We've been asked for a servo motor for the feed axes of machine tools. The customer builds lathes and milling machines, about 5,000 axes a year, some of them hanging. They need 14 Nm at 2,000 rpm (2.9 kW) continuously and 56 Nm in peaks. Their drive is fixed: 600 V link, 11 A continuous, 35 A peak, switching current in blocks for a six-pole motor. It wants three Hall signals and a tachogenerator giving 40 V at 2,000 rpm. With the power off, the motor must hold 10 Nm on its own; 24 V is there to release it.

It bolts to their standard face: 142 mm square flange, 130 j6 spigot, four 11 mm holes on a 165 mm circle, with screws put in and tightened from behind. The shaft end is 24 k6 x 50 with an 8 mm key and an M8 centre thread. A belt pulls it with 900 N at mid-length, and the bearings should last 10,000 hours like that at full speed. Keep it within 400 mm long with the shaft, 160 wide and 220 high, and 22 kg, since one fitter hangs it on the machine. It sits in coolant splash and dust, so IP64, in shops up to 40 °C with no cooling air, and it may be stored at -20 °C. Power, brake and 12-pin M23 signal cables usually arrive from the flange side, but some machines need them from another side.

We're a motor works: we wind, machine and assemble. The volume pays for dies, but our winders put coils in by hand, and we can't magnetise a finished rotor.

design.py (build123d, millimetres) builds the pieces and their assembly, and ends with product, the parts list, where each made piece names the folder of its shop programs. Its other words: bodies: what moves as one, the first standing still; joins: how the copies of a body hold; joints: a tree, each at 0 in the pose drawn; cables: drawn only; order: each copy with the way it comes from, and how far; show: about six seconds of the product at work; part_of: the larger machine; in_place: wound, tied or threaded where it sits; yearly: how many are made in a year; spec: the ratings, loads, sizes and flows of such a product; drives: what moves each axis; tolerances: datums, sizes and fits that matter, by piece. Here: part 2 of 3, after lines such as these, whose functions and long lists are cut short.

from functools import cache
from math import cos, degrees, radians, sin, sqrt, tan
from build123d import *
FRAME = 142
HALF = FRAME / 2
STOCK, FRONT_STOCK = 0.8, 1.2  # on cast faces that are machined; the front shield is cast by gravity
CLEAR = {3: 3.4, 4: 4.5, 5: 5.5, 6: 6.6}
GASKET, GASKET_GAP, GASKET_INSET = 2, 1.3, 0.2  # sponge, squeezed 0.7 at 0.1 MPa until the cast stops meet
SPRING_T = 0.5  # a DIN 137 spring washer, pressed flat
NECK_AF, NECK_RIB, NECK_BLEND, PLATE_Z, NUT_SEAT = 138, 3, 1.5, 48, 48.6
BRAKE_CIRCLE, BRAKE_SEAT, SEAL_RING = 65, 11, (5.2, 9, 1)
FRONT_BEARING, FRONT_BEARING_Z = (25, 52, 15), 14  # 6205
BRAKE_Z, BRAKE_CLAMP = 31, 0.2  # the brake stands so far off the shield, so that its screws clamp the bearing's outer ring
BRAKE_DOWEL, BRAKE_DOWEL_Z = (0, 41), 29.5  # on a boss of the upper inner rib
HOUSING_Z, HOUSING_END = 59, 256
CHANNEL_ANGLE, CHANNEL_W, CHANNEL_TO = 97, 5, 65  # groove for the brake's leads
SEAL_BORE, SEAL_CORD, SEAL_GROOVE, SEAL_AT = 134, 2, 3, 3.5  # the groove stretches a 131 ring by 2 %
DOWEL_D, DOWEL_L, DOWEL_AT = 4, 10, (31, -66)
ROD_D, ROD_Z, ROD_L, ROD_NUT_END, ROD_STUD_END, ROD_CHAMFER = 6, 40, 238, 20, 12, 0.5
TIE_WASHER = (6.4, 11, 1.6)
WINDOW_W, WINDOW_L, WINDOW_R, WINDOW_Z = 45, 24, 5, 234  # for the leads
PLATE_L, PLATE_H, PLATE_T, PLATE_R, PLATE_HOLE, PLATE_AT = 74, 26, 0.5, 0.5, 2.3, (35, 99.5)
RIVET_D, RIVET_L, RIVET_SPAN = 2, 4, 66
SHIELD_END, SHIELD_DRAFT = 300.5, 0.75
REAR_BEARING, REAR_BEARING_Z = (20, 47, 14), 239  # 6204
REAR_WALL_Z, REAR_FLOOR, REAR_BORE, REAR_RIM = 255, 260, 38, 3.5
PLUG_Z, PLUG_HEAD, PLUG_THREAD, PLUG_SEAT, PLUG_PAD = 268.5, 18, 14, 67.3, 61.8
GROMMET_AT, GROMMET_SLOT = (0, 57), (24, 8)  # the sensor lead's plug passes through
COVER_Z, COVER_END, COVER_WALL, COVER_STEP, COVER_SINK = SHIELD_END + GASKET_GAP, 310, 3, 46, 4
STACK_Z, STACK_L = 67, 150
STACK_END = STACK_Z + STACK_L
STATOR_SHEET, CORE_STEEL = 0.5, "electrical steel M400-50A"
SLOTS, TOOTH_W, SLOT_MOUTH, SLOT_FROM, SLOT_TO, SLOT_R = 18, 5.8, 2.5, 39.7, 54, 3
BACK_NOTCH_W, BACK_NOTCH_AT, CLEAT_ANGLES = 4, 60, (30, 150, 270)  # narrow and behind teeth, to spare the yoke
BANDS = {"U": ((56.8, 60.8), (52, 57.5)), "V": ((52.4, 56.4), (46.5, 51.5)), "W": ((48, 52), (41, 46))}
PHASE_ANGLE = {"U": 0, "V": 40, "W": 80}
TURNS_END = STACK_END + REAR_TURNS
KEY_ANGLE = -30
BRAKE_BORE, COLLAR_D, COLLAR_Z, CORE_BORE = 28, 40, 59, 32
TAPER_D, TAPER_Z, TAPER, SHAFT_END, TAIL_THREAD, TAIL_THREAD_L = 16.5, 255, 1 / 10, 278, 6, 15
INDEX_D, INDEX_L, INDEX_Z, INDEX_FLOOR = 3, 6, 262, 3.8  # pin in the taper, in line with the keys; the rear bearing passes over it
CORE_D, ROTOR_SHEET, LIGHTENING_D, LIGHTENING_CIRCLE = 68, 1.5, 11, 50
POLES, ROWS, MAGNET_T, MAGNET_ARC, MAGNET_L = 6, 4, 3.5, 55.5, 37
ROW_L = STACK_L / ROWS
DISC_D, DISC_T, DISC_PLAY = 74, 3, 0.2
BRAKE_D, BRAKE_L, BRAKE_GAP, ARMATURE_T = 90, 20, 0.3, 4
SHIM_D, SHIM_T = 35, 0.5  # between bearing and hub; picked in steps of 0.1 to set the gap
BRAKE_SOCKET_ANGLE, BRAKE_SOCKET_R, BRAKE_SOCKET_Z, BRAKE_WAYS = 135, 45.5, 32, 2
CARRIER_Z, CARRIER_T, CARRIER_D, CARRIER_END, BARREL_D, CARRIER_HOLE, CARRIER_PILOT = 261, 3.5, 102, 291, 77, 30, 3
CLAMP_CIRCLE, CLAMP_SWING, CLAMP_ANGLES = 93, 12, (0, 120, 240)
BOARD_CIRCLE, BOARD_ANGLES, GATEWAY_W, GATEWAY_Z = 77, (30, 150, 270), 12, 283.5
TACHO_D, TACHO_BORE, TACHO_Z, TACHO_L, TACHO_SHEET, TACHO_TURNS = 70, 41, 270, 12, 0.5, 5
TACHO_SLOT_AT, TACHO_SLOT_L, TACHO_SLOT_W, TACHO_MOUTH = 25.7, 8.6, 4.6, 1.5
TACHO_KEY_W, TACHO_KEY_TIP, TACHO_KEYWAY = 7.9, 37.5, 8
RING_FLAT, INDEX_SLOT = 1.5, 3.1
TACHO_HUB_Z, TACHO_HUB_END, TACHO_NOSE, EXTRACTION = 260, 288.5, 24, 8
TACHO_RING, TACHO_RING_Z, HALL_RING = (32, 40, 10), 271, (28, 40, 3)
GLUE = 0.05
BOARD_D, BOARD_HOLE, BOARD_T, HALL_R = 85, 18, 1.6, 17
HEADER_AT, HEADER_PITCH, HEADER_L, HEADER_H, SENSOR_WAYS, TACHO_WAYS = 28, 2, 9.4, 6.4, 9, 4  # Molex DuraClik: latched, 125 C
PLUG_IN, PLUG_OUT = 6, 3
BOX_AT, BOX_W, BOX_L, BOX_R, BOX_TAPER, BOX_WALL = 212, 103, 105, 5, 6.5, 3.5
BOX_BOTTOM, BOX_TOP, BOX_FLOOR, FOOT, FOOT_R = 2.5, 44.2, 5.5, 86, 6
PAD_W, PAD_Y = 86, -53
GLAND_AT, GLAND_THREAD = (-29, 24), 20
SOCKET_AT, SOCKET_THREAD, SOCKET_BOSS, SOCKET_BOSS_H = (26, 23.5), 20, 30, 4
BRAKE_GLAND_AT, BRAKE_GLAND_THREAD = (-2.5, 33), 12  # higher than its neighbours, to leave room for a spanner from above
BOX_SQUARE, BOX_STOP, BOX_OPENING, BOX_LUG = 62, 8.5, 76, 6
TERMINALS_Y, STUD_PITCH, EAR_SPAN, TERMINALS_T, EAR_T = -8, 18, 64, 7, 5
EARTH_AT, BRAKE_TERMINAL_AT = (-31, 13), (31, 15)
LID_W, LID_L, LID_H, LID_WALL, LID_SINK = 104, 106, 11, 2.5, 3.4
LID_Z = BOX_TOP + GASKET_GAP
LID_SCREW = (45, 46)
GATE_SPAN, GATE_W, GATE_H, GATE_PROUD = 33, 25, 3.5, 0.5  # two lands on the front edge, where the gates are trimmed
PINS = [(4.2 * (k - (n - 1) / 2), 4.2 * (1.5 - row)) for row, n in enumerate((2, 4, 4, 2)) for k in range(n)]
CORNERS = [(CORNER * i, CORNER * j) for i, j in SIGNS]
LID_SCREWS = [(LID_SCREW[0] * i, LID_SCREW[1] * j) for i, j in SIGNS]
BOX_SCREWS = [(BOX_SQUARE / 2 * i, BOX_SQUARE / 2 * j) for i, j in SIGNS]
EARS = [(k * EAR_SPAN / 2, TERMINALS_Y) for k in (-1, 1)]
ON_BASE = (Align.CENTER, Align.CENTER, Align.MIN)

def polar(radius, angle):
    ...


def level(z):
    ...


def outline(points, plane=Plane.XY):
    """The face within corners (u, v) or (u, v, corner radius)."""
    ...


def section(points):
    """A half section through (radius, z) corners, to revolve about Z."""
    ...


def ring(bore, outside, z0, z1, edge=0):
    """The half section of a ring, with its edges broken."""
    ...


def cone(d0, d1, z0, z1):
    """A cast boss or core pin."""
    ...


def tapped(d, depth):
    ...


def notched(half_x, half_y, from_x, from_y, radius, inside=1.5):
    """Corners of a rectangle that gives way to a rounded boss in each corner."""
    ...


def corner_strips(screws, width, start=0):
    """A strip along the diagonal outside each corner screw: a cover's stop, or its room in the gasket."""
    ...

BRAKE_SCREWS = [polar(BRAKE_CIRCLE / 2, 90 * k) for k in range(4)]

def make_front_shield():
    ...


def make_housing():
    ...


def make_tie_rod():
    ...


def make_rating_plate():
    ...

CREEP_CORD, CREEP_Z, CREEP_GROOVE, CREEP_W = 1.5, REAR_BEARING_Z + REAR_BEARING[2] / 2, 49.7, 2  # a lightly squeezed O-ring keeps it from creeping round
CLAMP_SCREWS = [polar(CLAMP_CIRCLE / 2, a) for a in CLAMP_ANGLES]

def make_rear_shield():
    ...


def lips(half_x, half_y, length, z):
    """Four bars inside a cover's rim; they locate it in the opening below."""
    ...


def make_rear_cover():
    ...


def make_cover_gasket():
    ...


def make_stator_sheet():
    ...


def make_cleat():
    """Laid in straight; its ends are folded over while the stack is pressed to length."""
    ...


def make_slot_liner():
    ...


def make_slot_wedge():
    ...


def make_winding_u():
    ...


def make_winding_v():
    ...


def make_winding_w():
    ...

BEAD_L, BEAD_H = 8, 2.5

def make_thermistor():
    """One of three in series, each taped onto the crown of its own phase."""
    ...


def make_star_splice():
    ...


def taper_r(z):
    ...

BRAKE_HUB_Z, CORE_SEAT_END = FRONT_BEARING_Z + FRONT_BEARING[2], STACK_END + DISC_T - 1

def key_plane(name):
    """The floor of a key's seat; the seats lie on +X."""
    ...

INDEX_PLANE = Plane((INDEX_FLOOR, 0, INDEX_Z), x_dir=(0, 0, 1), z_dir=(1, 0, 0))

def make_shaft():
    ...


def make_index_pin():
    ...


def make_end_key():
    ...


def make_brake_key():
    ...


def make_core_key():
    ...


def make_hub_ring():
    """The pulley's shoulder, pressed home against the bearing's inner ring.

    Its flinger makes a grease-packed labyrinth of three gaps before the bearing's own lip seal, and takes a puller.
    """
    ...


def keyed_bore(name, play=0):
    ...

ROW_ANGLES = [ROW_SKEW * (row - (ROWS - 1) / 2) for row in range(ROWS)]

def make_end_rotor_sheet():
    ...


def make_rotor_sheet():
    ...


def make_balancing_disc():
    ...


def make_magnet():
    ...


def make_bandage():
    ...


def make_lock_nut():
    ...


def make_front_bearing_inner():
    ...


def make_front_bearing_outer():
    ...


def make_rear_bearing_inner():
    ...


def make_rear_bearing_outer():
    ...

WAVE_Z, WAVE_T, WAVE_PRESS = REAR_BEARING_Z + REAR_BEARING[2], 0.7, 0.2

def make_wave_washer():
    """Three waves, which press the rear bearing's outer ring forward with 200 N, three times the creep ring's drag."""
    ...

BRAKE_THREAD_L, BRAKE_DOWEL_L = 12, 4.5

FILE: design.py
def make_brake_magnet():
    """Its pilot clamps the bearing's outer ring, so that magnet and armature are both placed from the bearing's rear face."""
    pilot, end, r = FRONT_BEARING[1] / 2 - 0.02, BRAKE_Z + BRAKE_L, BRAKE_D / 2
    with BuildPart() as magnet:
        revolve(section([(22, BRAKE_HUB_Z), (pilot - 0.4, BRAKE_HUB_Z), (pilot, BRAKE_HUB_Z + 0.4), (pilot, BRAKE_Z), (r - 0.5, BRAKE_Z), (r, BRAKE_Z + 0.5), (r, end),
                         (r - 4, end), (r - 4, end - 1), (30, end - 1), (30, end), (22, end)]), Axis.Z)
        with Locations(*[Location((x, y, BRAKE_Z), (180, 0, 0)) for x, y in BRAKE_SCREWS]):
            add(tapped(5, BRAKE_THREAD_L), mode=Mode.SUBTRACT)
        with Locations((*BRAKE_DOWEL, BRAKE_Z)):
            Cylinder(DOWEL_D / 2, BRAKE_DOWEL_L, align=ON_BASE, mode=Mode.SUBTRACT)
        with Locations(Location((0, 0, BRAKE_Z), (0, 0, BRAKE_SOCKET_ANGLE))):  # pad of the socket
            with Locations((BRAKE_SOCKET_R, 0)):
                Box(2, HEADER_L, 5, align=(Align.MAX, Align.CENTER, Align.MIN))
    return magnet.part


def make_brake_armature():
    """Disc, flat spring and hub, riveted together."""
    start, face, end = BRAKE_HUB_Z + SHIM_T, BRAKE_Z + BRAKE_L + BRAKE_GAP, COLLAR_Z
    with BuildPart() as armature:
        revolve(section([(0, start), (16.5, start), (16.5, BRAKE_Z), (20, BRAKE_Z + 2), (20, face + ARMATURE_T), (23, face + ARMATURE_T), (23, face),
                         (BRAKE_D / 2, face), (BRAKE_D / 2, face + ARMATURE_T), (36, face + ARMATURE_T), (36, end), (0, end)]), Axis.Z)
        extrude(keyed_bore("brake"), amount=end, mode=Mode.SUBTRACT)
    return armature.part


def make_brake_shim():
    with BuildPart() as shim:
        revolve(ring(FRONT_BEARING[0] + 0.1, SHIM_D, 0, SHIM_T), Axis.Z)
    return shim.part


# ---------------------------------------------------------------- feedback

BOARD_SCREWS = [polar(BOARD_CIRCLE / 2, a) for a in BOARD_ANGLES]
BOARD_THREAD_L = 8
CARRIER_FACE = [(REAR_BORE / 2 - 0.5, CARRIER_Z - CARRIER_PILOT), (REAR_BORE / 2 - 0.02, CARRIER_Z - CARRIER_PILOT + 0.5), (REAR_BORE / 2 - 0.02, CARRIER_Z)]
CARRIER_BORE = [((TACHO_D + GLUE) / 2 + 0.5, CARRIER_END), ((TACHO_D + GLUE) / 2, CARRIER_END - 0.5), ((TACHO_D + GLUE) / 2, TACHO_Z), (TACHO_D / 2 - 2.5, TACHO_Z)]


@cache
def cast_tacho_carrier():
    """A cup with a slotted flange; a web in its pilot takes the sprue."""
    face, floor, end, pilot = CARRIER_Z - STOCK, CARRIER_Z + CARRIER_T, CARRIER_END + STOCK, CARRIER_Z - CARRIER_PILOT - STOCK
    seat, r = TACHO_D / 2 - STOCK, REAR_BORE / 2 + STOCK
    with BuildPart() as carrier:
        revolve(section([(0, pilot), (r - 0.1, pilot), (r + 0.1, face), (CARRIER_D / 2, face), (CARRIER_D / 2 - 0.3, floor), (BARREL_D / 2 + 0.6, floor, 1), (BARREL_D / 2, end),
                         (seat + 0.3, end), (seat - 0.3, TACHO_Z + STOCK), (TACHO_D / 2 - 2, TACHO_Z + STOCK), (TACHO_D / 2 - 2.3, floor, 0.8),
                         (CARRIER_HOLE / 2 - STOCK + 0.2, floor), (CARRIER_HOLE / 2 - STOCK, pilot + 3), (0, pilot + 3)]), Axis.Z)
        with Locations(*BOARD_SCREWS):
            add(cone(6.9, 6.2, floor - 1, end))
        with BuildSketch(level(face)):
            for a in CLAMP_ANGLES:
                SlotArc(CenterArc((0, 0), CLAMP_CIRCLE / 2, a - CLAMP_SWING, 2 * CLAMP_SWING, mode=Mode.PRIVATE), CLEAR[4])
        extrude(amount=floor - face, dir=(0, 0, 1), taper=-3, mode=Mode.SUBTRACT)
        with BuildSketch(level(GATEWAY_Z)):  # way out for the winding's leads
            with Locations((-BARREL_D / 2, 0)):
                Rectangle(12, GATEWAY_W)
        extrude(amount=end - GATEWAY_Z, taper=-4, mode=Mode.SUBTRACT)
    return carrier.part


def make_tacho_carrier():
    pilot = CARRIER_Z - CARRIER_PILOT
    with BuildPart() as carrier:
        add(cast_tacho_carrier())
        revolve(section([(0, pilot), *CARRIER_FACE, (HALF, CARRIER_Z), (HALF, pilot - 2), (0, pilot - 2)]), Axis.Z, mode=Mode.SUBTRACT)
        revolve(section([(0, CARRIER_END + 2), (HALF, CARRIER_END + 2), (HALF, CARRIER_END), *CARRIER_BORE, (CARRIER_HOLE / 2, TACHO_Z), (CARRIER_HOLE / 2, pilot - 1), (0, pilot - 1)]), Axis.Z, mode=Mode.SUBTRACT)
        with Locations(*[(x, y, CARRIER_END) for x, y in BOARD_SCREWS]):
            add(tapped(3, BOARD_THREAD_L), mode=Mode.SUBTRACT)
        with Locations((-BARREL_D / 2, 0, TACHO_Z)):  # keyway of the stack
            Box(12, TACHO_KEYWAY, CARRIER_END - TACHO_Z, align=ON_BASE, mode=Mode.SUBTRACT)
    return carrier.part


def tacho_blank():
    with BuildSketch() as blank:
        Circle(TACHO_D / 2)
        RectangleRounded(TACHO_KEY_TIP, TACHO_KEY_W, 1, align=(Align.MAX, Align.CENTER))
    return blank.sketch


def make_tacho_sheet():
    with BuildPart() as sheet:
        with BuildSketch():
            add(tacho_blank())
            Circle(TACHO_BORE / 2, mode=Mode.SUBTRACT)
            with PolarLocations(TACHO_SLOT_AT, SLOTS):
                SlotOverall(TACHO_SLOT_L, TACHO_SLOT_W, mode=Mode.SUBTRACT)
            with PolarLocations(TACHO_BORE / 2, SLOTS):
                Rectangle(4, TACHO_MOUTH, mode=Mode.SUBTRACT)
        extrude(amount=TACHO_SHEET)
    return sheet.part


def make_tacho_winding():
    """Three phases in star, laid like the main winding: 2 x 510 turns x 0.46 T x 0.010 m x 0.041 m x 209 rad/s = 40 V at 2,000 rpm."""
    # the phases and their slot insulation are one solid
    r0, r1 = TACHO_BORE / 2 + 0.7, TACHO_SLOT_AT + TACHO_SLOT_L / 2 + 1
    with BuildPart() as coils:
        with BuildSketch(level(-2)):
            with PolarLocations(TACHO_SLOT_AT, SLOTS):
                SlotOverall(TACHO_SLOT_L - GLUE, TACHO_SLOT_W - GLUE)
        extrude(amount=TACHO_L + 4)
        for near, far in ((-0.5, -TACHO_TURNS), (TACHO_L + 0.5, TACHO_L + TACHO_TURNS)):
            revolve(section([(r0, near, 1), (r1, near, 1), (r1, far, 1.5), (r0, far, 1.5)]), Axis.Z)
    return coils.part


TACHO_COLLAR_Z, HALL_RING_Z = TACHO_RING_Z + TACHO_RING[2], TACHO_HUB_END - HALL_RING[2]
TACHO_HUB_FRONT = [(TACHO_NOSE / 2 - 0.5, TACHO_HUB_Z), (TACHO_NOSE / 2, TACHO_HUB_Z + 0.5), (TACHO_NOSE / 2, TACHO_Z), ((TACHO_RING[0] - GLUE) / 2 - 0.5, TACHO_Z),
                   ((TACHO_RING[0] - GLUE) / 2, TACHO_Z + 0.5), ((TACHO_RING[0] - GLUE) / 2, TACHO_COLLAR_Z), (TACHO_RING[1] / 2, TACHO_COLLAR_Z)]
TACHO_HUB_REAR = [((HALL_RING[0] - GLUE) / 2 - 0.4, TACHO_HUB_END), ((HALL_RING[0] - GLUE) / 2, TACHO_HUB_END - 0.4), ((HALL_RING[0] - GLUE) / 2, HALL_RING_Z), (TACHO_RING[1] / 2, HALL_RING_Z)]
TACHO_FLAT, HALL_FLAT, INDEX_SLOT_END = TACHO_RING[0] / 2 - RING_FLAT, HALL_RING[0] / 2 - RING_FLAT, INDEX_Z + 1
DRAW_UP = 0.12  # the screw draws the hub so far up its taper
TACHO_HUB_BORE = [(taper_r(TACHO_HUB_Z) + 0.4, TACHO_HUB_Z), *[(taper_r(z + DRAW_UP), z) for z in (TACHO_HUB_Z + 0.4, SHAFT_END + 2)], (EXTRACTION / 2, SHAFT_END + 2)]


def make_tacho_hub():
    """The collar shields the Hall ring from the tachogenerator's; an M8 screw in the end pushes the hub off its taper."""
    with BuildPart() as hub:
        revolve(section([*TACHO_HUB_FRONT, *TACHO_HUB_REAR[::-1], (EXTRACTION / 2, TACHO_HUB_END), *TACHO_HUB_BORE[::-1]]), Axis.Z)
        for x, start, end in ((TACHO_FLAT, TACHO_Z, TACHO_COLLAR_Z), (HALL_FLAT, HALL_RING_Z, TACHO_HUB_END)):
            with Locations((x, 0, start)):
                Box(RING_FLAT, TACHO_NOSE, end - start, align=(Align.MIN, Align.CENTER, Align.MIN), mode=Mode.SUBTRACT)
        with BuildSketch(Plane.YZ):  # slot for the shaft's pin
            with Locations((0, TACHO_HUB_Z)):
                SlotCenterToCenter(2 * (INDEX_SLOT_END - TACHO_HUB_Z), INDEX_SLOT, rotation=90)
        extrude(amount=TACHO_NOSE, mode=Mode.SUBTRACT)
    return hub.part


def magnet_ring(bore, outside, width):
    """Moulded with a flat in its bore, and magnetised from that flat."""
    with BuildPart() as magnet:
        with BuildSketch():
            Circle(outside / 2)
            with BuildSketch(mode=Mode.SUBTRACT):
                Circle(bore / 2)
                with Locations((bore / 2 - RING_FLAT + GLUE / 2, 0)):
                    Rectangle(bore, bore, align=(Align.MIN, Align.CENTER), mode=Mode.SUBTRACT)
        extrude(amount=width)
        chamfer(magnet.edges().filter_by(GeomType.CIRCLE).group_by(SortBy.RADIUS)[-1], 0.2)
    return magnet.part


def make_tacho_magnet():
    return magnet_ring(*TACHO_RING)


def make_hall_magnet():
    return magnet_ring(*HALL_RING)


def make_hall_board():
    """The sensors are on its top, which faces the magnet ring; the two headers are on its underside."""
    with BuildPart() as board:
        with BuildSketch():
            Circle(BOARD_D / 2)
            Circle(BOARD_HOLE / 2, mode=Mode.SUBTRACT)
            with Locations(*BOARD_SCREWS):
                Circle(1.6, mode=Mode.SUBTRACT)
        extrude(amount=BOARD_T)
    return board.part


def header_width(ways):
    return HEADER_PITCH * (ways - 1) + 6


def header_mouth(ways, play):
    """The plug's section, with the latch that keys it."""
    with BuildSketch(Plane.XZ.offset(-HEADER_L)) as mouth:
        with Locations((0, 2.8)):
            Rectangle(header_width(ways) - 2.4 + play, 4 + play)
        with Locations((0, 5.1)):
            Rectangle(3 + play, 1 + play)
    return mouth.sketch


def header(ways):
    with BuildPart() as shroud:
        Box(header_width(ways), HEADER_L, HEADER_H, align=(Align.CENTER, Align.MIN, Align.MIN))
        extrude(header_mouth(ways, -0.04), amount=PLUG_IN, mode=Mode.SUBTRACT)
    return shroud.part


def header_plug(ways):
    with BuildPart() as plug:
        extrude(header_mouth(ways, 0), amount=PLUG_IN)
        with Locations((0, HEADER_L, 0.3)):
            Box(header_width(ways) - 1, PLUG_OUT, HEADER_H - 0.4, align=(Align.CENTER, Align.MIN, Align.MIN))
    return plug.part


def make_board_header():
    return header(SENSOR_WAYS)


def make_board_plug():
    return header_plug(SENSOR_WAYS)


def make_tacho_header():
    return header(TACHO_WAYS)


def make_tacho_plug():
    return header_plug(TACHO_WAYS)


def make_brake_socket():
    return header(BRAKE_WAYS)


def make_brake_plug():
    return header_plug(BRAKE_WAYS)


def make_grommet():
    """Clipped round the finished lead, then pushed into its slot."""
    # its slit is left undrawn
    (length, width), grip = GROMMET_SLOT, REAR_FLOOR - REAR_WALL_Z - 0.1
    with BuildPart() as grommet:
        for more, z, height, taper in ((3, 0, 1, 0), (0, 0, -grip, 0), (2, -grip, -1.5, 25)):
            with BuildSketch(level(z)):
                SlotOverall(length + more, width + more)
            extrude(amount=height, taper=taper)
        Hole(2)
    return grommet.part


# ---------------------------------------------------------------- terminal box

WINDOW_Y = WINDOW_Z - BOX_AT
STUDS = [(k * STUD_PITCH, TERMINALS_Y) for k in (-1, 0, 1)]
LID_THREAD_L, LID_BOSS = 10, 4.3


def entry(at):
    """Z points out of the front wall."""
    return Location((at[0], PAD_Y, at[1]), (90, 0, 0))


def tapered_block(width, length, radius, bottom):
    """Its top, at the box's rim, is width x length."""
    with BuildPart() as block:
        with BuildSketch(level(BOX_TOP)):
            Rectangle(width, length)
        extrude(amount=bottom - BOX_TOP, taper=BOX_TAPER)
        with BuildSketch(level(BOX_TOP)):
            Rectangle(width, length)
        extrude(amount=STOCK, taper=-BOX_TAPER)
        fillet([e for e in block.edges() if e.bounding_box().size.Z > 0.5], radius)
        fillet(block.edges().group_by(Axis.Z)[0], 1.2)
    return block.part


def floor_opening(grown=0):
    """Open between the four lugs of the box's screws."""
    half, lug = BOX_OPENING / 2 + grown, BOX_LUG - grown
    return outline(notched(half, half, BOX_SQUARE / 2 - lug, BOX_SQUARE / 2 - lug, lug, 2), level(GASKET_GAP))


@cache
def cast_terminal_box():
    """The die casting: a slide forms the entries' wall and leaves a web in each entry."""
    with BuildPart() as box:
        add(tapered_block(BOX_W, BOX_L, BOX_R, BOX_BOTTOM))
        with BuildSketch(level(GASKET_GAP)):
            RectangleRounded(FOOT, FOOT, FOOT_R)
        extrude(amount=BOX_BOTTOM, taper=-5)
        with Locations(*BOX_SCREWS):  # stops, which earth the box on the bare housing
            add(cone(BOX_STOP - 0.2, BOX_STOP, 0, GASKET_GAP))
        with BuildSketch(Plane.XZ.offset(-PAD_Y)):
            with Locations((0, (BOX_BOTTOM + BOX_TOP) / 2)):
                RectangleRounded(PAD_W, BOX_TOP - BOX_BOTTOM - 1.6, 1)
        extrude(amount=-8, taper=-3)
        with Locations(entry(SOCKET_AT)):
            add(cone(SOCKET_BOSS + 0.8, SOCKET_BOSS, -1, SOCKET_BOSS_H))
        # inside
        with BuildPart(mode=Mode.SUBTRACT):
            add(tapered_block(BOX_W - 2 * BOX_WALL, BOX_L - 2 * BOX_WALL, 2, BOX_FLOOR))
            with BuildSketch(level(BOX_TOP + STOCK)):
                with GridLocations(2 * (LID_SCREW[0] - LID_BOSS) + 20, 2 * (LID_SCREW[1] - LID_BOSS) + 20, 2, 2):
                    RectangleRounded(20, 20, LID_BOSS)
            extrude(amount=-BOX_TOP, taper=-1.5, mode=Mode.SUBTRACT)
        extrude(floor_opening(), amount=BOX_FLOOR, dir=(0, 0, 1), taper=-4, mode=Mode.SUBTRACT)
        with Locations(*LID_SCREWS):
            add(cone(2.5, 3.1, BOX_TOP - LID_THREAD_L, BOX_TOP + STOCK), mode=Mode.SUBTRACT)
        for at, thread, top in ((GLAND_AT, GLAND_THREAD, 0), (BRAKE_GLAND_AT, BRAKE_GLAND_THREAD, 0), (SOCKET_AT, SOCKET_THREAD, SOCKET_BOSS_H)):
            with Locations(entry(at)):
                add(cone(thread - 3.6, thread - 2.8, -3.5, top), mode=Mode.SUBTRACT)
    return box.part


def make_terminal_box():
    with BuildPart() as box:
        add(cast_terminal_box())
        with Locations((0, 0, BOX_TOP)):
            Box(FRAME, FRAME, 2, align=ON_BASE, mode=Mode.SUBTRACT)
        with Locations(*[(x, y, BOX_TOP) for x, y in LID_SCREWS]):
            add(tapped(4, LID_THREAD_L), mode=Mode.SUBTRACT)
        with Locations(*BOX_SCREWS):
            add(cone(CLEAR[5], CLEAR[5], 0, BOX_FLOOR + 1), mode=Mode.SUBTRACT)
        for at, thread in ((GLAND_AT, GLAND_THREAD), (BRAKE_GLAND_AT, BRAKE_GLAND_THREAD), (SOCKET_AT, SOCKET_THREAD)):
            with Locations(entry(at)):
                add(cone(thread, thread, -11, SOCKET_BOSS_H + 1), mode=Mode.SUBTRACT)
    return box.part


BOX_MOUTH = notched(BOX_W / 2 - BOX_WALL, BOX_L / 2 - BOX_WALL, LID_SCREW[0] - LID_BOSS, LID_SCREW[1] - LID_BOSS, LID_BOSS, 1)


def make_lid():
    half_x, half_y, boss = BOX_W / 2 - BOX_WALL - 0.6, BOX_L / 2 - BOX_WALL - 0.6, LID_BOSS + 1.2
    with BuildPart() as lid:
        with BuildSketch():
            RectangleRounded(LID_W, LID_L, BOX_R)
        extrude(amount=LID_H, taper=2)
        fillet(lid.edges().group_by(Axis.Z)[-1], 0.8)
        with BuildSketch():
            with Locations((0, -LID_L / 2)):
                with GridLocations(GATE_SPAN, 0, 2, 1):
                    Rectangle(GATE_W, 2 * GATE_PROUD)
        extrude(amount=GATE_H, taper=2)
        # hollow, lips and stops
        with BuildPart(mode=Mode.SUBTRACT) as hollow:
            extrude(outline(notched(half_x + 2, half_y + 2, LID_SCREW[0] - boss, LID_SCREW[1] - boss, boss, 2)), amount=LID_H - LID_WALL, dir=(0, 0, 1), taper=3)
            fillet(hollow.edges().group_by(Axis.Z)[-1], 1)
            with BuildSketch():
                with GridLocations(2 * half_x, 0, 2, 1):
                    Rectangle(4.4, 5)
                with GridLocations(0, 2 * half_y, 1, 2):
                    Rectangle(5, 4.4)
            extrude(amount=LID_H, taper=-2, mode=Mode.SUBTRACT)
        extrude(lips(half_x, half_y, 4, 0), amount=-3, taper=7)
        with BuildSketch():
            RectangleRounded(BOX_W, BOX_L, BOX_R)
            add(corner_strips(LID_SCREWS, CLEAR[4] - 0.5, 2.5), mode=Mode.INTERSECT)
        extrude(amount=-GASKET_GAP)
        with Locations(*LID_SCREWS):
            add(cone(CLEAR[4], CLEAR[4] + 0.7, 0, LID_H - LID_SINK), mode=Mode.SUBTRACT)
            add(cone(8.6, 9, LID_H - LID_SINK, LID_H), mode=Mode.SUBTRACT)
    return lid.part


def make_lid_gasket():
    with BuildPart() as gasket:
        with BuildSketch():
            RectangleRounded(BOX_W, BOX_L, BOX_R)
            add(outline(BOX_MOUTH), mode=Mode.SUBTRACT)
            add(corner_strips(LID_SCREWS, CLEAR[4]), mode=Mode.SUBTRACT)
            with Locations(*LID_SCREWS):
                Circle(CLEAR[4] / 2, mode=Mode.SUBTRACT)
        extrude(amount=GASKET)
    return gasket.part


def make_box_gasket():  # a narrow frame, placed by the box's stops in its corners
    with BuildPart() as gasket:
        with BuildSketch():
            RectangleRounded(FOOT, FOOT, FOOT_R)
            RectangleRounded(BOX_OPENING, BOX_OPENING, 13, mode=Mode.SUBTRACT)
        extrude(amount=GASKET)
    return gasket.part


def make_window_grommet():  # keeps the leads off the housing's edges, and ends above the groove of the brake's
    depth = HALF - CHANNEL_TO
    with BuildPart() as grommet:
        with BuildSketch():
            RectangleRounded(WINDOW_W + 2.6, WINDOW_L + 2.6, WINDOW_R + 1.3)
        extrude(amount=1)
        with BuildSketch():
            RectangleRounded(WINDOW_W + 0.2, WINDOW_L + 0.2, WINDOW_R + 0.1)
        extrude(amount=-depth)
        with BuildSketch(level(1)):
            RectangleRounded(WINDOW_W - 2.4, WINDOW_L - 2.4, WINDOW_R - 1.2)
        extrude(amount=-depth - 1, mode=Mode.SUBTRACT)
    return grommet.part


# ---------------------------------------------------------------- fittings

def hexagon(flats, z0, z1, turn=0):
    """A nut's outside, with both ends chamfered."""
    r, edge = flats / sqrt(3), flats / 22
    with BuildPart() as nut:
        with BuildSketch(level(z0)):
            RegularPolygon(r, 6, rotation=turn)
        extrude(amount=z1 - z0)
        revolve(section([(0, z0), (flats / 2 - 0.1, z0), (r + 0.1, z0 + edge), (r + 0.1, z1 - edge), (flats / 2 - 0.1, z1), (0, z1)]), Axis.Z, mode=Mode.INTERSECT)
    return nut.part


ENTRY_THREAD_L = 7
# glands: thread, across flats, length, bore of the cap, bore of the seal
POWER_GLAND, BRAKE_GLAND = (GLAND_THREAD, 22, 20, 14.5, 12.5), (BRAKE_GLAND_THREAD, 16, 19, 8, 4)


def gland(thread, flats, length, bore, seal):
    """Body and domed cap nut."""
    r, cap, dome = flats / 2 - 0.3, 0.38 * length, 0.76 * length
    with BuildPart() as body:
        revolve(section([(0, -ENTRY_THREAD_L), (thread / 2, -ENTRY_THREAD_L), (thread / 2, 0), (r, 0), (r, 2), (r - 1.2, 2), (r - 1.2, cap - 1), (r, cap - 1),
                         (r, length, flats / 7), (0, length)]), Axis.Z)
        add(hexagon(flats, 0.8, 0.22 * length, 15))
        add(hexagon(flats, cap, dome))
        add(cone(bore, bore, -ENTRY_THREAD_L, length), mode=Mode.SUBTRACT)
    return body.part


def gland_seal(thread, flats, length, bore, seal):
    with BuildPart() as insert:
        revolve(ring(seal, bore, 0.4 * length, length - 0.6), Axis.Z)
    return insert.part


def make_power_gland():
    return gland(*POWER_GLAND)


def make_power_gland_seal():
    return gland_seal(*POWER_GLAND)


def make_brake_gland():
    return gland(*BRAKE_GLAND)


def make_brake_gland_seal():
    return gland_seal(*BRAKE_GLAND)


SOCKET_L, SOCKET_BORE, SOCKET_THREAD_L, INSERT_D, INSERT_FACE, PIN_D, PIN_L = 26, 21, 10, 16, 14, 1, 8
INSERT_BEAD = (INSERT_D + 1.5, 3, 5)  # holds the insert in the shell
PIN_TAIL, TAIL_PLUG_L, TAIL_KEY, TAIL_SPLIT = 6, 9, (0, 4.2), -4.2  # two plugs go onto the pins inside the box


def make_signal_socket():
    with BuildPart() as shell:
        revolve(section([(0, -SOCKET_THREAD_L), (SOCKET_THREAD / 2, -SOCKET_THREAD_L), (SOCKET_THREAD / 2, 0), (13.5, 0), (13.5, 11), (14.5, 11.5), (14.5, 18), (13.5, 19),
                         (12, 19), (12, SOCKET_L - 0.4), (11.6, SOCKET_L), (0, SOCKET_L)]), Axis.Z)
        add(hexagon(25, SOCKET_L - 5.5, SOCKET_L - 1, 30))
        add(cone(INSERT_D, INSERT_D, -SOCKET_THREAD_L, SOCKET_L), mode=Mode.SUBTRACT)
        add(cone(SOCKET_BORE, SOCKET_BORE, INSERT_FACE - 3, SOCKET_L), mode=Mode.SUBTRACT)
        revolve(ring(0, *INSERT_BEAD), Axis.Z, mode=Mode.SUBTRACT)
    return shell.part


def make_signal_insert():
    r = SOCKET_BORE / 2
    with BuildPart() as insert:
        revolve(section([(0, -SOCKET_THREAD_L), (INSERT_D / 2, -SOCKET_THREAD_L), (INSERT_D / 2, INSERT_FACE - 3), (r, INSERT_FACE - 3), (r, SOCKET_L - 1),
                         (r - 0.8, SOCKET_L - 1), (r - 0.8, INSERT_FACE), (0, INSERT_FACE)]), Axis.Z)
        revolve(ring(0, *INSERT_BEAD), Axis.Z)
        with Locations((*polar(r - 1, -35), INSERT_FACE)):  # key
            Cylinder(0.9, SOCKET_L - 1 - INSERT_FACE, align=ON_BASE)
        with Locations(TAIL_KEY):
            add(cone(1.6, 1.6, -SOCKET_THREAD_L - PIN_TAIL, 0))
        with Locations(*PINS):
            add(make_signal_pin(), mode=Mode.SUBTRACT)
    return insert.part

def make_signal_pin():
    with BuildPart() as pin:
        revolve(section([(0, -SOCKET_THREAD_L - PIN_TAIL), (PIN_D / 2, -SOCKET_THREAD_L - PIN_TAIL), (PIN_D / 2, INSERT_FACE + PIN_L, 0.4), (0, INSERT_FACE + PIN_L)]), Axis.Z)
        Cylinder(PIN_D, 3)  # the collar that the insert holds
    return pin.part


def tail_plug(side):
    """A crimp housing on the connector's back: above the split for the ten sensor pins, below it for the thermistors' two."""
    with BuildPart() as plug:
        with BuildSketch():
            Circle(INSERT_D / 2)
            with Locations((0, TAIL_SPLIT + side * (INSERT_D + 0.2) / 2)):
                Rectangle(INSERT_D + 1, INSERT_D, mode=Mode.INTERSECT)
        extrude(amount=-TAIL_PLUG_L)
        with BuildSketch():
            with Locations(*PINS):
                Circle(PIN_D / 2 - 0.02)
            with Locations(TAIL_KEY):
                Circle(0.9)
        extrude(amount=-PIN_TAIL - 0.5, mode=Mode.SUBTRACT)
    return plug.part


def make_signal_plug():
    return tail_plug(1)


def make_thermistor_plug():
    return tail_plug(-1)


PLUG_L, PLUG_CORD = 7, 1


def make_side_plug():
    with BuildPart() as plug:
        revolve(section([(0, -PLUG_L), (PLUG_THREAD / 2, -PLUG_L), (PLUG_THREAD / 2, 0), (PLUG_HEAD / 2, 0), (PLUG_HEAD / 2, 3, 0.6), (0, 3)]), Axis.Z)
        with Locations((0, 0, 3)):
            Box(PLUG_HEAD - 6, 1.4, 3.6, mode=Mode.SUBTRACT)
        revolve(ring(PLUG_THREAD, PLUG_THREAD + 2.8 * PLUG_CORD, 0, 0.8 * PLUG_CORD), Axis.Z, mode=Mode.SUBTRACT)  # groove of its O-ring
    return plug.part


def make_drive_rivet():
    with BuildPart() as rivet:
        revolve(section([(0, -RIVET_L), (RIVET_D / 2 - 0.2, -RIVET_L), (RIVET_D / 2, 0.5 - RIVET_L), (RIVET_D / 2, 0), (1.8, 0), (1.8, 1.3, 1.2), (0, 1.3)]), Axis.Z)
    return rivet.part


# ---------------------------------------------------------------- terminals

STUD_L, LUG_T, LUG_L, BRAKE_POLE, BRAKE_TERMINAL_H = 10, 0.8, 15, 5.5, 10


def make_terminal_board():
    with BuildPart() as board:
        with BuildSketch():
            RectangleRounded(EAR_SPAN + 10, 20, 3)
        extrude(amount=EAR_T)
        Box(3 * STUD_PITCH + 1.5, 20, TERMINALS_T, align=ON_BASE)
        with GridLocations(STUD_PITCH, 0, 4, 1):  # barriers between the phases, and toward the earthed screws
            Box(1.5, 20, TERMINALS_T + STUD_L - 1, align=ON_BASE)
        with GridLocations(EAR_SPAN, 0, 2, 1):
            Hole(CLEAR[4] / 2)
        with GridLocations(STUD_PITCH, 0, 3, 1):
            add(cone(9, 9, 3, TERMINALS_T), mode=Mode.SUBTRACT)
    return board.part


def make_terminal_stud():
    with BuildPart() as stud:
        revolve(section([(0, 3 - TERMINALS_T), (4.5, 3 - TERMINALS_T), (4.5, 0), (2.5, 0), (2.5, STUD_L - 0.5), (2, STUD_L), (0, STUD_L)]), Axis.Z)
    return stud.part


def make_ring_lug():
    with BuildPart() as lug:
        with BuildSketch():
            Circle(5)
            Rectangle(4, LUG_L - 6, align=(Align.CENTER, Align.MIN))
            Circle(2.65, mode=Mode.SUBTRACT)
        extrude(amount=LUG_T)
        with BuildSketch(Plane.XZ.offset(-LUG_L)):
            with Locations((0, 2.2)):
                Circle(2.2)
        extrude(amount=7)
    return lug.part


def make_brake_terminal():
    """Two poles, with the screw that holds it between them."""
    with BuildPart() as block:
        Box(12, 2 * BRAKE_POLE + 6, BRAKE_TERMINAL_H, align=ON_BASE)
        Hole(CLEAR[3] / 2)
        add(cone(6.2, 6.2, 4, BRAKE_TERMINAL_H), mode=Mode.SUBTRACT)
        with GridLocations(6, 2 * BRAKE_POLE, 2, 2):
            add(cone(3.6, 3.6, BRAKE_TERMINAL_H - 2, BRAKE_TERMINAL_H), mode=Mode.SUBTRACT)
    return block.part


# ---------------------------------------------------------------- standard parts

def shank(d, length):
    return [(0, -length), (0.38 * d, -length), (d / 2, 0.12 * d - length), (d / 2, 0)]


def cap_screw(d, length):
    head, socket = {3: (5.5, 2.5), 4: (7, 3), 5: (8.5, 4), 6: (10, 5)}[d]
    with BuildPart() as screw:
        revolve(section([*shank(d, length), (head / 2, 0), (head / 2, 0.9 * d), (head / 2 - 0.08 * d, d), (0, d)]), Axis.Z)
        with BuildSketch(level(d)):
            RegularPolygon(socket / 2, 6, major_radius=False)
        extrude(amount=-0.55 * d, mode=Mode.SUBTRACT)
    return screw.part


def pan_screw(d, length):
    head, high = {3: (5.6, 2.4), 4: (8, 3.1), 5: (9.5, 3.7)}[d]
    with BuildPart() as screw:
        revolve(section([*shank(d, length), (head / 2, 0), (head / 2, high, 0.55 * high), (0, high)]), Axis.Z)
        with BuildSketch(level(high)):
            Rectangle(d, d / 5)
            Rectangle(d / 5, d)
        extrude(amount=-0.6 * high, mode=Mode.SUBTRACT)
    return screw.part


def hex_nut(d):
    flats, high = {5: (8, 4.7), 6: (10, 5.2)}[d]
    with BuildPart() as nut:
        add(hexagon(flats, 0, high))
        Hole(d / 2)
    return nut.part


WASHERS = {4: (4.3, 9, 0.8), 5: (5.3, 10, 1), 6: (6.4, 12, 1.6)}


def flat_ring(bore, outside, thickness):
    with BuildPart() as disc:
        revolve(ring(bore, outside, 0, thickness), Axis.Z)
    return disc.part


def washer(d):
    return flat_ring(*WASHERS[d])


def spring_washer(d):
    return flat_ring(*WASHERS[d][:2], SPRING_T)


def make_tie_washer():
    return flat_ring(*TIE_WASHER)


def make_seal_ring():
    return flat_ring(*SEAL_RING)


def make_dowel():
    with BuildPart() as pin:
        Cylinder(DOWEL_D / 2, DOWEL_L, align=ON_BASE)
        chamfer(pin.edges().filter_by(GeomType.CIRCLE), 0.4)
    return pin.part


def torus(bore, cord):
    with BuildPart() as seal:
        Torus((bore + cord) / 2, cord / 2)
    return seal.part


def make_o_ring():
    return torus(SEAL_BORE, SEAL_CORD)


def make_side_seal():
    return torus(PLUG_THREAD, PLUG_CORD)


def make_creep_ring():
    return torus(CREEP_GROOVE - 2 * CREEP_CORD, CREEP_CORD)


# ---------------------------------------------------------------- assembly

MOTOR = Location(Plane((0, 0, HALF), x_dir=(-1, 0, 0), z_dir=(0, 1, 0)))
ROTOR = MOTOR * Rot(0, 0, KEY_ANGLE)
BOX = Pos(0, BOX_AT, FRAME)
FORWARD = Rot(180, 0, 0)
STATOR_SHEETS, ROTOR_SHEETS, TACHO_SHEETS = round(STACK_L / STATOR_SHEET), round(STACK_L / ROTOR_SHEET), round(TACHO_L / TACHO_SHEET)
SLOT_ANGLES = [360 / SLOTS * k for k in range(SLOTS)]
PACK_SHEETS = ROTOR_SHEETS // ROWS
PACKS = [[Pos(0, 0, STACK_Z + row * ROW_L + k * ROTOR_SHEET) * (Pos(0, 0, ROTOR_SHEET) * FORWARD if skew > 0 else Pos()) for k in range(PACK_SHEETS)] for row, skew in enumerate(ROW_ANGLES)]
MAGNETS = [(360 / POLES * (pole + 0.5) + skew, STACK_Z + (row + 0.5) * ROW_L - MAGNET_L / 2) for row, skew in enumerate(ROW_ANGLES) for pole in range(POLES)]
BEADS = [(sum(BANDS[phase][1]) / 2, angle) for phase, angle in (("U", 44), ("V", 74), ("W", 116))]
SPLICE_ANGLE, SPLICE_R = 190, 49
BRAKE_SOCKET = MOTOR * Rot(0, 0, BRAKE_SOCKET_ANGLE) * Location(Plane((BRAKE_SOCKET_R, HEADER_L / 2, BRAKE_SOCKET_Z), x_dir=(0, 0, 1), z_dir=(1, 0, 0)))
PLATE = MOTOR * Location(Plane((-HALF, *PLATE_AT), x_dir=(0, 0, 1), z_dir=(-1, 0, 0)))
SIDE_PLUG = MOTOR * Location((-PLUG_SEAT, 0, PLUG_Z), (0, -90, -30))
HEADER = MOTOR * Pos(0, HEADER_AT, CARRIER_END + BOARD_T)
TACHO_HEADER = MOTOR * Rot(0, 0, 90) * Pos(0, HEADER_AT, CARRIER_END + BOARD_T)
GLAND = BOX * entry(GLAND_AT)
BRAKE_ENTRY = BOX * entry(BRAKE_GLAND_AT)
SOCKET = BOX * entry(SOCKET_AT) * Pos(0, 0, SOCKET_BOSS_H)
STUD_Z, CLAMP_Z, HUB_SCREW_Z, EARTH_Z = TERMINALS_T, CARRIER_Z + CARRIER_T + WASHERS[4][2], TACHO_HUB_END + WASHERS[6][2], WASHERS[5][2]

if __name__ == "__main__":
    stator_sheet, middle_sheet, end_sheet, tacho_sheet = make_stator_sheet(), make_rotor_sheet(), make_end_rotor_sheet(), make_tacho_sheet()
    magnet, thermistor = make_magnet(), make_thermistor()
    cleat, liner, wedge, disc = make_cleat(), make_slot_liner(), make_slot_wedge(), make_balancing_disc()
    rod, dowel, o_ring, rivet = make_tie_rod(), make_dowel(), make_o_ring(), make_drive_rivet()
    pin, stud, lug = make_signal_pin(), make_terminal_stud(), make_ring_lug()
    assembly = Compound(children=[
        MOTOR * make_housing(),  # Housing-1
        MOTOR * make_front_shield(),  # Front shield-1
        MOTOR * make_rear_shield(),  # Rear shield-1
        MOTOR * make_rear_cover(),  # Rear cover-1
        MOTOR * Pos(0, 0, (SHIELD_END + COVER_Z - GASKET) / 2) * make_cover_gasket(),  # Cover gasket-1
        *[MOTOR * Pos(x, y, COVER_END - COVER_SINK) * pan_screw(5, 14) for x, y in CORNERS],  # Cover screw
        *[MOTOR * Pos(0, 0, z) * o_ring for z in (HOUSING_Z + SEAL_AT, HOUSING_END - SEAL_AT)],  # O-ring
        *[MOTOR * Pos(*at, z - DOWEL_L / 2) * dowel for at, z in ((DOWEL_AT, HOUSING_Z), (DOWEL_AT, HOUSING_END), (BRAKE_DOWEL, BRAKE_DOWEL_Z))],  # Dowel
        *[MOTOR * Pos(x, y, ROD_Z) * rod for x, y in CORNERS],  # Tie rod
        *[MOTOR * Pos(x, y, NUT_SEAT) * FORWARD * make_tie_washer() for x, y in CORNERS],  # Tie washer
        *[MOTOR * Pos(x, y, NUT_SEAT - TIE_WASHER[2]) * FORWARD * hex_nut(6) for x, y in CORNERS],  # Tie nut
        SIDE_PLUG * make_side_plug(),  # Side plug-1
        SIDE_PLUG * Pos(0, 0, 0.4 * PLUG_CORD) * make_side_seal(),  # Side seal-1
        PLATE * make_rating_plate(),  # Rating plate-1
        *[PLATE * Pos(k * RIVET_SPAN / 2, 0, PLATE_T) * rivet for k in (-1, 1)],  # Drive rivet
        *[MOTOR * Pos(0, 0, STACK_Z + k * STATOR_SHEET) * stator_sheet for k in range(STATOR_SHEETS)],  # Stator sheet
        *[MOTOR * Location((0, 0, STACK_Z), (0, 0, a)) * cleat for a in CLEAT_ANGLES],  # Cleat
        *[MOTOR * Location((0, 0, STACK_Z), (0, 0, a)) * liner for a in SLOT_ANGLES],  # Slot liner
        *[MOTOR * Location((0, 0, STACK_Z), (0, 0, a)) * wedge for a in SLOT_ANGLES],  # Slot wedge
        MOTOR * make_winding_u(),  # Winding U-1
        MOTOR * make_winding_v(),  # Winding V-1
        MOTOR * make_winding_w(),  # Winding W-1
        *[MOTOR * Rot(0, 0, a) * Pos(r, 0, TURNS_END) * thermistor for r, a in BEADS],  # Thermistor
        MOTOR * Rot(0, 0, SPLICE_ANGLE) * Pos(SPLICE_R, 0, TURNS_END) * make_star_splice(),  # Star splice-1
        ROTOR * make_shaft(),  # Shaft-1
        ROTOR * Location(key_plane("end")) * make_end_key(),  # End key-1
        ROTOR * Location(key_plane("brake")) * make_brake_key(),  # Brake key-1
        ROTOR * Location(key_plane("core")) * make_core_key(),  # Core key-1
        ROTOR * make_hub_ring(),  # Hub ring-1
        ROTOR * Location(INDEX_PLANE) * make_index_pin(),  # Index pin-1
        *[ROTOR * Pos(0, 0, z) * disc for z in (STACK_Z - DISC_T, STACK_END)],  # Balancing disc
        *[ROTOR * place * middle_sheet for place in PACKS[1] + PACKS[2]],  # Rotor sheet
        *[ROTOR * place * end_sheet for place in PACKS[0] + PACKS[3]],  # End rotor sheet
        *[ROTOR * Location((0, 0, z), (0, 0, a)) * magnet for a, z in MAGNETS],  # Magnet
        ROTOR * Pos(0, 0, STACK_Z) * make_bandage(),  # Bandage-1
        ROTOR * Pos(0, 0, STACK_END + DISC_T) * make_lock_nut(),  # Lock nut-1
        ROTOR * Pos(0, 0, FRONT_BEARING_Z) * make_front_bearing_inner(),  # Front bearing inner-1
        MOTOR * Pos(0, 0, FRONT_BEARING_Z) * make_front_bearing_outer(),  # Front bearing outer-1
        ROTOR * Pos(0, 0, REAR_BEARING_Z) * make_rear_bearing_inner(),  # Rear bearing inner-1
        MOTOR * Pos(0, 0, REAR_BEARING_Z) * make_rear_bearing_outer(),  # Rear bearing outer-1
        MOTOR * Pos(0, 0, WAVE_Z) * make_wave_washer(),  # Wave washer-1
        MOTOR * Pos(0, 0, CREEP_Z) * make_creep_ring(),  # Creep ring-1
        MOTOR * make_brake_magnet(),  # Brake magnet-1
        BRAKE_SOCKET * make_brake_socket(),  # Brake socket-1
        BRAKE_SOCKET * make_brake_plug(),  # Brake plug-1
        ROTOR * make_brake_armature(),  # Brake armature-1
        ROTOR * Pos(0, 0, BRAKE_HUB_Z) * make_brake_shim(),  # Brake shim-1
        *[MOTOR * Pos(x, y, BRAKE_SEAT) * FORWARD * make_seal_ring() for x, y in BRAKE_SCREWS],  # Seal ring
        *[MOTOR * Pos(x, y, BRAKE_SEAT - SEAL_RING[2]) * FORWARD * cap_screw(5, 30) for x, y in BRAKE_SCREWS],  # Brake screw
        MOTOR * make_tacho_carrier(),  # Tacho carrier-1
        *[MOTOR * Pos(x, y, CARRIER_Z + CARRIER_T) * washer(4) for x, y in CLAMP_SCREWS],  # Clamp washer
        *[MOTOR * Pos(x, y, CLAMP_Z) * spring_washer(4) for x, y in CLAMP_SCREWS],  # Clamp spring washer
        *[MOTOR * Pos(x, y, CLAMP_Z + SPRING_T) * cap_screw(4, 12) for x, y in CLAMP_SCREWS],  # Clamp screw
        *[MOTOR * Pos(0, 0, TACHO_Z + k * TACHO_SHEET) * tacho_sheet for k in range(TACHO_SHEETS)],  # Tacho sheet
        MOTOR * Pos(0, 0, TACHO_Z) * make_tacho_winding(),  # Tacho winding-1
        ROTOR * make_tacho_hub(),  # Tacho hub-1
        ROTOR * Pos(0, 0, TACHO_RING_Z) * make_tacho_magnet(),  # Tacho magnet-1
        ROTOR * Pos(0, 0, HALL_RING_Z) * make_hall_magnet(),  # Hall magnet-1
        ROTOR * Pos(0, 0, TACHO_HUB_END) * washer(6),  # Hub washer-1
        ROTOR * Pos(0, 0, HUB_SCREW_Z) * spring_washer(6),  # Hub spring washer-1
        ROTOR * Pos(0, 0, HUB_SCREW_Z + SPRING_T) * cap_screw(6, 25),  # Hub screw-1
        MOTOR * Location((0, 0, CARRIER_END + BOARD_T), (0, 180, 0)) * make_hall_board(),  # Hall board-1
        *[MOTOR * Pos(x, y, CARRIER_END + BOARD_T) * pan_screw(3, 8) for x, y in BOARD_SCREWS],  # Board screw
        HEADER * make_board_header(),  # Board header-1
        HEADER * make_board_plug(),  # Board plug-1
        TACHO_HEADER * make_tacho_header(),  # Tacho header-1
        TACHO_HEADER * make_tacho_plug(),  # Tacho plug-1
        MOTOR * Pos(*GROMMET_AT, REAR_FLOOR) * make_grommet(),  # Grommet-1
        BOX * Pos(0, 0, (GASKET_GAP - GASKET) / 2) * make_box_gasket(),  # Box gasket-1
        BOX * make_terminal_box(),  # Terminal box-1
        *[BOX * Pos(x, y, BOX_FLOOR) * spring_washer(5) for x, y in BOX_SCREWS],  # Box spring washer
        *[BOX * Pos(x, y, BOX_FLOOR + SPRING_T) * cap_screw(5, 14) for x, y in BOX_SCREWS],  # Box screw
        BOX * Pos(0, WINDOW_Y) * make_window_grommet(),  # Window grommet-1
        BOX * Pos(0, TERMINALS_Y) * make_terminal_board(),  # Terminal board-1
        *[BOX * Pos(x, y, EAR_T) * cap_screw(4, 12) for x, y in EARS],  # Terminal screw
        *[BOX * Pos(x, y, STUD_Z) * stud for x, y in STUDS],  # Terminal stud
        *[BOX * Pos(x, y, STUD_Z) * lug for x, y in STUDS],  # Ring lug
        *[BOX * Pos(x, y, STUD_Z + LUG_T) * spring_washer(5) for x, y in STUDS],  # Terminal spring washer
        *[BOX * Pos(x, y, STUD_Z + LUG_T + SPRING_T) * hex_nut(5) for x, y in STUDS],  # Terminal nut
        BOX * Pos(*EARTH_AT) * washer(5),  # Earth washer-1
        BOX * Pos(*EARTH_AT, EARTH_Z) * spring_washer(5),  # Earth spring washer-1
        BOX * Pos(*EARTH_AT, EARTH_Z + SPRING_T) * pan_screw(5, 10),  # Earth screw-1
        BOX * Pos(*BRAKE_TERMINAL_AT) * make_brake_terminal(),  # Brake terminal-1
        BOX * Pos(*BRAKE_TERMINAL_AT, 4) * pan_screw(3, 10),  # Brake terminal screw-1
        GLAND * make_power_gland(),  # Power gland-1
        GLAND * make_power_gland_seal(),  # Power gland seal-1
        BRAKE_ENTRY * make_brake_gland(),  # Brake gland-1
        BRAKE_ENTRY * make_brake_gland_seal(),  # Brake gland seal-1
        SOCKET * make_signal_socket(),  # Signal socket-1
        SOCKET * make_signal_insert(),  # Signal insert-1
        *[SOCKET * Pos(x, y) * pin for x, y in PINS],  # Signal pin
        SOCKET * Pos(0, 0, -SOCKET_THREAD_L) * make_signal_plug(),  # Signal plug-1
        SOCKET * Pos(0, 0, -SOCKET_THREAD_L) * make_thermistor_plug(),  # Thermistor plug-1
        BOX * Pos(0, 0, (BOX_TOP + LID_Z - GASKET) / 2) * make_lid_gasket(),  # Lid gasket-1
        BOX * Pos(0, 0, LID_Z) * make_lid(),  # Lid-1
        *[BOX * Pos(x, y, LID_Z + LID_H - LID_SINK) * pan_screw(4, 16) for x, y in LID_SCREWS],  # Lid screw
    ])


def copies(name, count):
    return [f"{name}-{k + 1}" for k in range(count)]


def put(names, way, travel, **more):
    return {"put": [names] if isinstance(names, str) else list(names), "from": list(way), "travel": travel, **more}


def stacked(sheets):
    return [{"put": sheets[:1]}, *[put(sheet, REAR, 3) for sheet in sheets[1:]]]


def bonded(sheets):
    return [[sheet, following, "glue"] for sheet, following in zip(sheets, sheets[1:])]


def outward(angle):
    """A radial direction of the motor, in the product's frame."""
    x, y = polar(1, angle)
    return [-x, 0, y]


def in_motor(x, y, z, way):
    return ["frame", [-x, z, HALF + y], [-way[0], way[2], way[1]]]


def in_box(x, y, z, way):
    return ["frame", [x, BOX_AT + y, FRAME + z], list(way)]


def wire(d, colour, *through):
    return {"d": d, "finish": f"{colour} plastic", "through": list(through)}


def made(folder, material, finish, **more):
    return {"folder": folder, "material": material, "finish": finish, **more}


def bought(name, material, finish, grams, **more):
    return {"bought": name, "material": material, "finish": finish, "grams": grams, **more}


def thread(male, d, pitch, start, end):
    """start and end are points, or heights on the piece's Z axis."""
    start, end = ([0, 0, p] if isinstance(p, (int, float)) else list(p) for p in (start, end))
    return {"male": male, "d": d, "pitch": pitch, "from": start, "to": end}


FRONT, REAR, UP, DOWN, RIGHT = (0, -1, 0), (0, 1, 0), (0, 0, 1), (0, 0, -1), (1, 0, 0)
PAINT, CASTING = "#5c5f66 paint", "aluminium A380"
BRAKE = "permanent-magnet holding brake 90 mm, 12 Nm, release coil 24 V 24 W"
SPONGE = "foam"
SEALED = "sealed ball bearing {0}-2RS C3, {1}x{2}x{3}, FKM lips, greased for life"
CONNECTOR = "M23 signal connector, 12 pins, M20x1.5 mounting thread, IP67"
TERMINALS = "moulded terminal board with three M5 studs"
MAGNET_WIRE = "enamelled copper wire 2 x 0.9 mm class F, wound in place with its phase tape"
STACK, TACHO_STACK = copies("Stator sheet", STATOR_SHEETS), copies("Tacho sheet", TACHO_SHEETS)
END_SHEETS = copies("End rotor sheet", 2 * PACK_SHEETS)
CORE = END_SHEETS[:PACK_SHEETS] + copies("Rotor sheet", 2 * PACK_SHEETS) + END_SHEETS[PACK_SHEETS:]
CORE_PACKS = [CORE[row * PACK_SHEETS:(row + 1) * PACK_SHEETS] for row in range(ROWS)]
LINERS, WEDGES, TILES = copies("Slot liner", SLOTS), copies("Slot wedge", SLOTS), copies("Magnet", POLES * ROWS)
WINDINGS = [f"Winding {phase}-1" for phase in BANDS]
SLOT_PHASE = [next(f"Winding {phase}-1" for phase, start in PHASE_ANGLE.items() if (a - start) % (360 / POLES) == 0) for a in SLOT_ANGLES]

# Leads
LUG_END, LUG_Z, LEAD_Z = TERMINALS_Y + LUG_L, STUD_Z + 2.2, WINDOW_Z - 3.5
LEAD_ENDS = [(*polar(sum(BANDS["U"][1]) / 2, 66.5), (0.9, -0.45, 0)), (0, BANDS["V"][1][1], (0, -1, 0)), (*polar(BANDS["W"][1][1], 113), (0, -1, 0))]
PHASE_LEADS = [wire(3, colour, in_box(x, LUG_END, LUG_Z, REAR), in_box(x, LEAD_Z - BOX_AT, LUG_Z - 11.5, DOWN), in_motor(u, v, LEAD_Z, way))
               for colour, (x, _), (u, v, way) in zip(("black", "red", "blue"), STUDS, LEAD_ENDS)]
STAR_LEADS = [wire(2, "white", in_motor(*polar(sum(BANDS[phase][1]) / 2, a), TURNS_END, (0, 0, 1)), in_motor(*polar((sum(BANDS[phase][1]) / 2 + SPLICE_R) / 2, (a + SPLICE_ANGLE) / 2), TURNS_END + 9, (*polar(1, (a + SPLICE_ANGLE) / 2 + side * 90), 0)),
                   in_motor(*polar(SPLICE_R, SPLICE_ANGLE - side * shift), TURNS_END + 4, (*polar(1, SPLICE_ANGLE + side * 90), -1)))
              for phase, a, side, shift in (("U", 158, 1, 5), ("V", 165, 1, 0), ("W", 222, -1, 4))]
CHANNEL_R, LOOP_IN, LOOP_OUT, LOOP_ANGLE = CHANNEL_TO - 1.5, 51, 60.5, 70
BRAKE_PLUG_TIP = Vector(BRAKE_SOCKET_R + HEADER_H / 2, -HEADER_L / 2 - PLUG_OUT).rotate(Axis.Z, BRAKE_SOCKET_ANGLE)
# The brake's leads stay in the housing. Their loop lets the plug be fitted with the shield 70 short of home, and then lies before the end turns, where nothing turns.
BRAKE_LEADS = [wire(1.5, colour, in_motor(BRAKE_PLUG_TIP.X, BRAKE_PLUG_TIP.Y, BRAKE_SOCKET_Z + pole, (*polar(1, BRAKE_SOCKET_ANGLE - 90), 0)),
                    *[in_motor(*polar(r, at), BRAKE_SOCKET_Z + pole, (*polar(1, at + turn), 0)) for r, at, turn in (
                        (LOOP_IN, CHANNEL_ANGLE, -90), (LOOP_IN, LOOP_ANGLE, -90), ((LOOP_IN + LOOP_OUT) / 2, LOOP_ANGLE - 5, 0), (LOOP_OUT, LOOP_ANGLE, 90), (LOOP_OUT, a - 7, 90))],
                    *[in_motor(*polar(r, a), z, (*polar(out, a), 1 - out)) for r, z, out in (
                        (LOOP_OUT + 0.5, BRAKE_SOCKET_Z + 9, 0), (CHANNEL_R, STACK_Z - 2, 0), (CHANNEL_R, STACK_END + 6, 0), (CHANNEL_R + 5.5, STACK_END + 11.5, 1))],
                    in_box(*over), in_box(BRAKE_TERMINAL_AT[0] - 6, BRAKE_TERMINAL_AT[1] + pole * BRAKE_POLE, BRAKE_TERMINAL_H / 2, RIGHT))
               for colour, a, pole, over in (("red", CHANNEL_ANGLE + 1, -1, (14.5, 12.5, 4, (1, -0.6, 0.2))), ("black", CHANNEL_ANGLE - 1, 1, (13, 21, 5, (1, 0.3, 0.1))))]
SOCKET_BACK = PAD_Y - SOCKET_BOSS_H + SOCKET_THREAD_L + TAIL_PLUG_L
PLUG_TIP = (0, HEADER_AT + HEADER_L + PLUG_OUT, CARRIER_END + BOARD_T + HEADER_H / 2)
# a finished harness with a plug at each end; nine cores and their screen are drawn as one lead
SENSOR_LEAD = wire(4, "grey", in_motor(*PLUG_TIP, (0, 1, 0)), in_motor(0, GROMMET_AT[1] - 13, PLUG_TIP[2], (0, 1, 0)), in_motor(*GROMMET_AT, PLUG_TIP[2] - 13, (0, 0, -1)), in_motor(*GROMMET_AT, REAR_FLOOR + 2, (0, 0, -1)),
                   in_motor(*GROMMET_AT, WINDOW_Z + 18, (0, 0, -1)), in_motor(GROMMET_AT[0], HALF, WINDOW_Z + 4, (0, 1, 0)), in_box(1, WINDOW_Y + 4, 13, UP),
                   in_box(5, WINDOW_Y - 11, 28, (0.3, -1, 0)), in_box(SOCKET_AT[0], SOCKET_BACK, SOCKET_AT[1] + 2.1, FRONT))


def bead_end(k, side, way):
    """Where a lead leaves (way = side) or enters thermistor k, at its anticlockwise (side = 1) or clockwise end."""
    r, a = BEADS[k]
    end = Vector(r, side * BEAD_L / 2).rotate(Axis.Z, a)
    return in_motor(end.X, end.Y, TURNS_END + BEAD_H / 2, (*polar(way, a + 90), 0))


def to_thermistor_plug(x, pin):
    return [in_box(x, WINDOW_Y + 8, -3, UP), in_box(x, WINDOW_Y + 8, 10, UP), in_box(x + 2, WINDOW_Y - 6, 22, FRONT), in_box(SOCKET_AT[0] + pin[0], TERMINALS_Y - 12, 21, (0, -1, -0.2)),
            in_box(SOCKET_AT[0] + pin[0], SOCKET_BACK, SOCKET_AT[1] + pin[1], FRONT)]


THERMISTOR_LEADS = [wire(0.8, "yellow", bead_end(0, -1, -1), in_motor(*polar(BEADS[0][0] + 1.5, BEADS[0][1] - 7.5), TURNS_END + 4.5, (0, 0, 1)),
                         in_motor(*polar(BEADS[0][0] + 3, BEADS[0][1] - 4), TURNS_END + 7.5, (*polar(1, BEADS[0][1] + 90), 0)),
                         in_motor(*polar(BEADS[0][0] + 3, 70), TURNS_END + 3, (*polar(1, 160), -0.2)), *to_thermistor_plug(-10, PINS[-2])),
                    *[wire(0.8, "yellow", bead_end(k, 1, 1), bead_end(k + 1, -1, 1)) for k in (0, 1)],
                    wire(0.8, "yellow", bead_end(2, 1, 1), in_motor(*polar(BEADS[2][0] + 7, BEADS[2][1] + 4), TURNS_END + 3, (*polar(1, BEADS[2][1] - 60), 0)), *to_thermistor_plug(12, PINS[-1]))]
TACHO_LEADS = [wire(0.8, colour, *[in_motor(-r, HEADER_PITCH * (k - 1.5), z, way) for r, z, way in (
                        (TACHO_SLOT_AT + TACHO_SLOT_L / 2 + 1, GATEWAY_Z + 1.5, (-1, 0, 0)), (BOARD_D / 2, GATEWAY_Z + 1.5, (-1, 0, 0)),
                        (BOARD_D / 2 + 5, CARRIER_END - 1, (0, 0, 1)), (BOARD_D / 2, PLUG_TIP[2], (1, 0, 0)), (PLUG_TIP[1], PLUG_TIP[2], (1, 0, 0)))])
               for k, colour in enumerate(("red", "yellow", "blue", "white"))]

product = {
    "name": "AC servo motor 1FT5074, 14 Nm, with brake and tachogenerator",
    "yearly": 5000,
    "part_of": "feed axis of a machine tool",
    "pieces": {
        "Housing": made("housing", "aluminium 6063-T6", PAINT),
        "Front shield": made("front_shield", "aluminium A356", "aluminium", inside=PAINT),  # painted all over but for its face
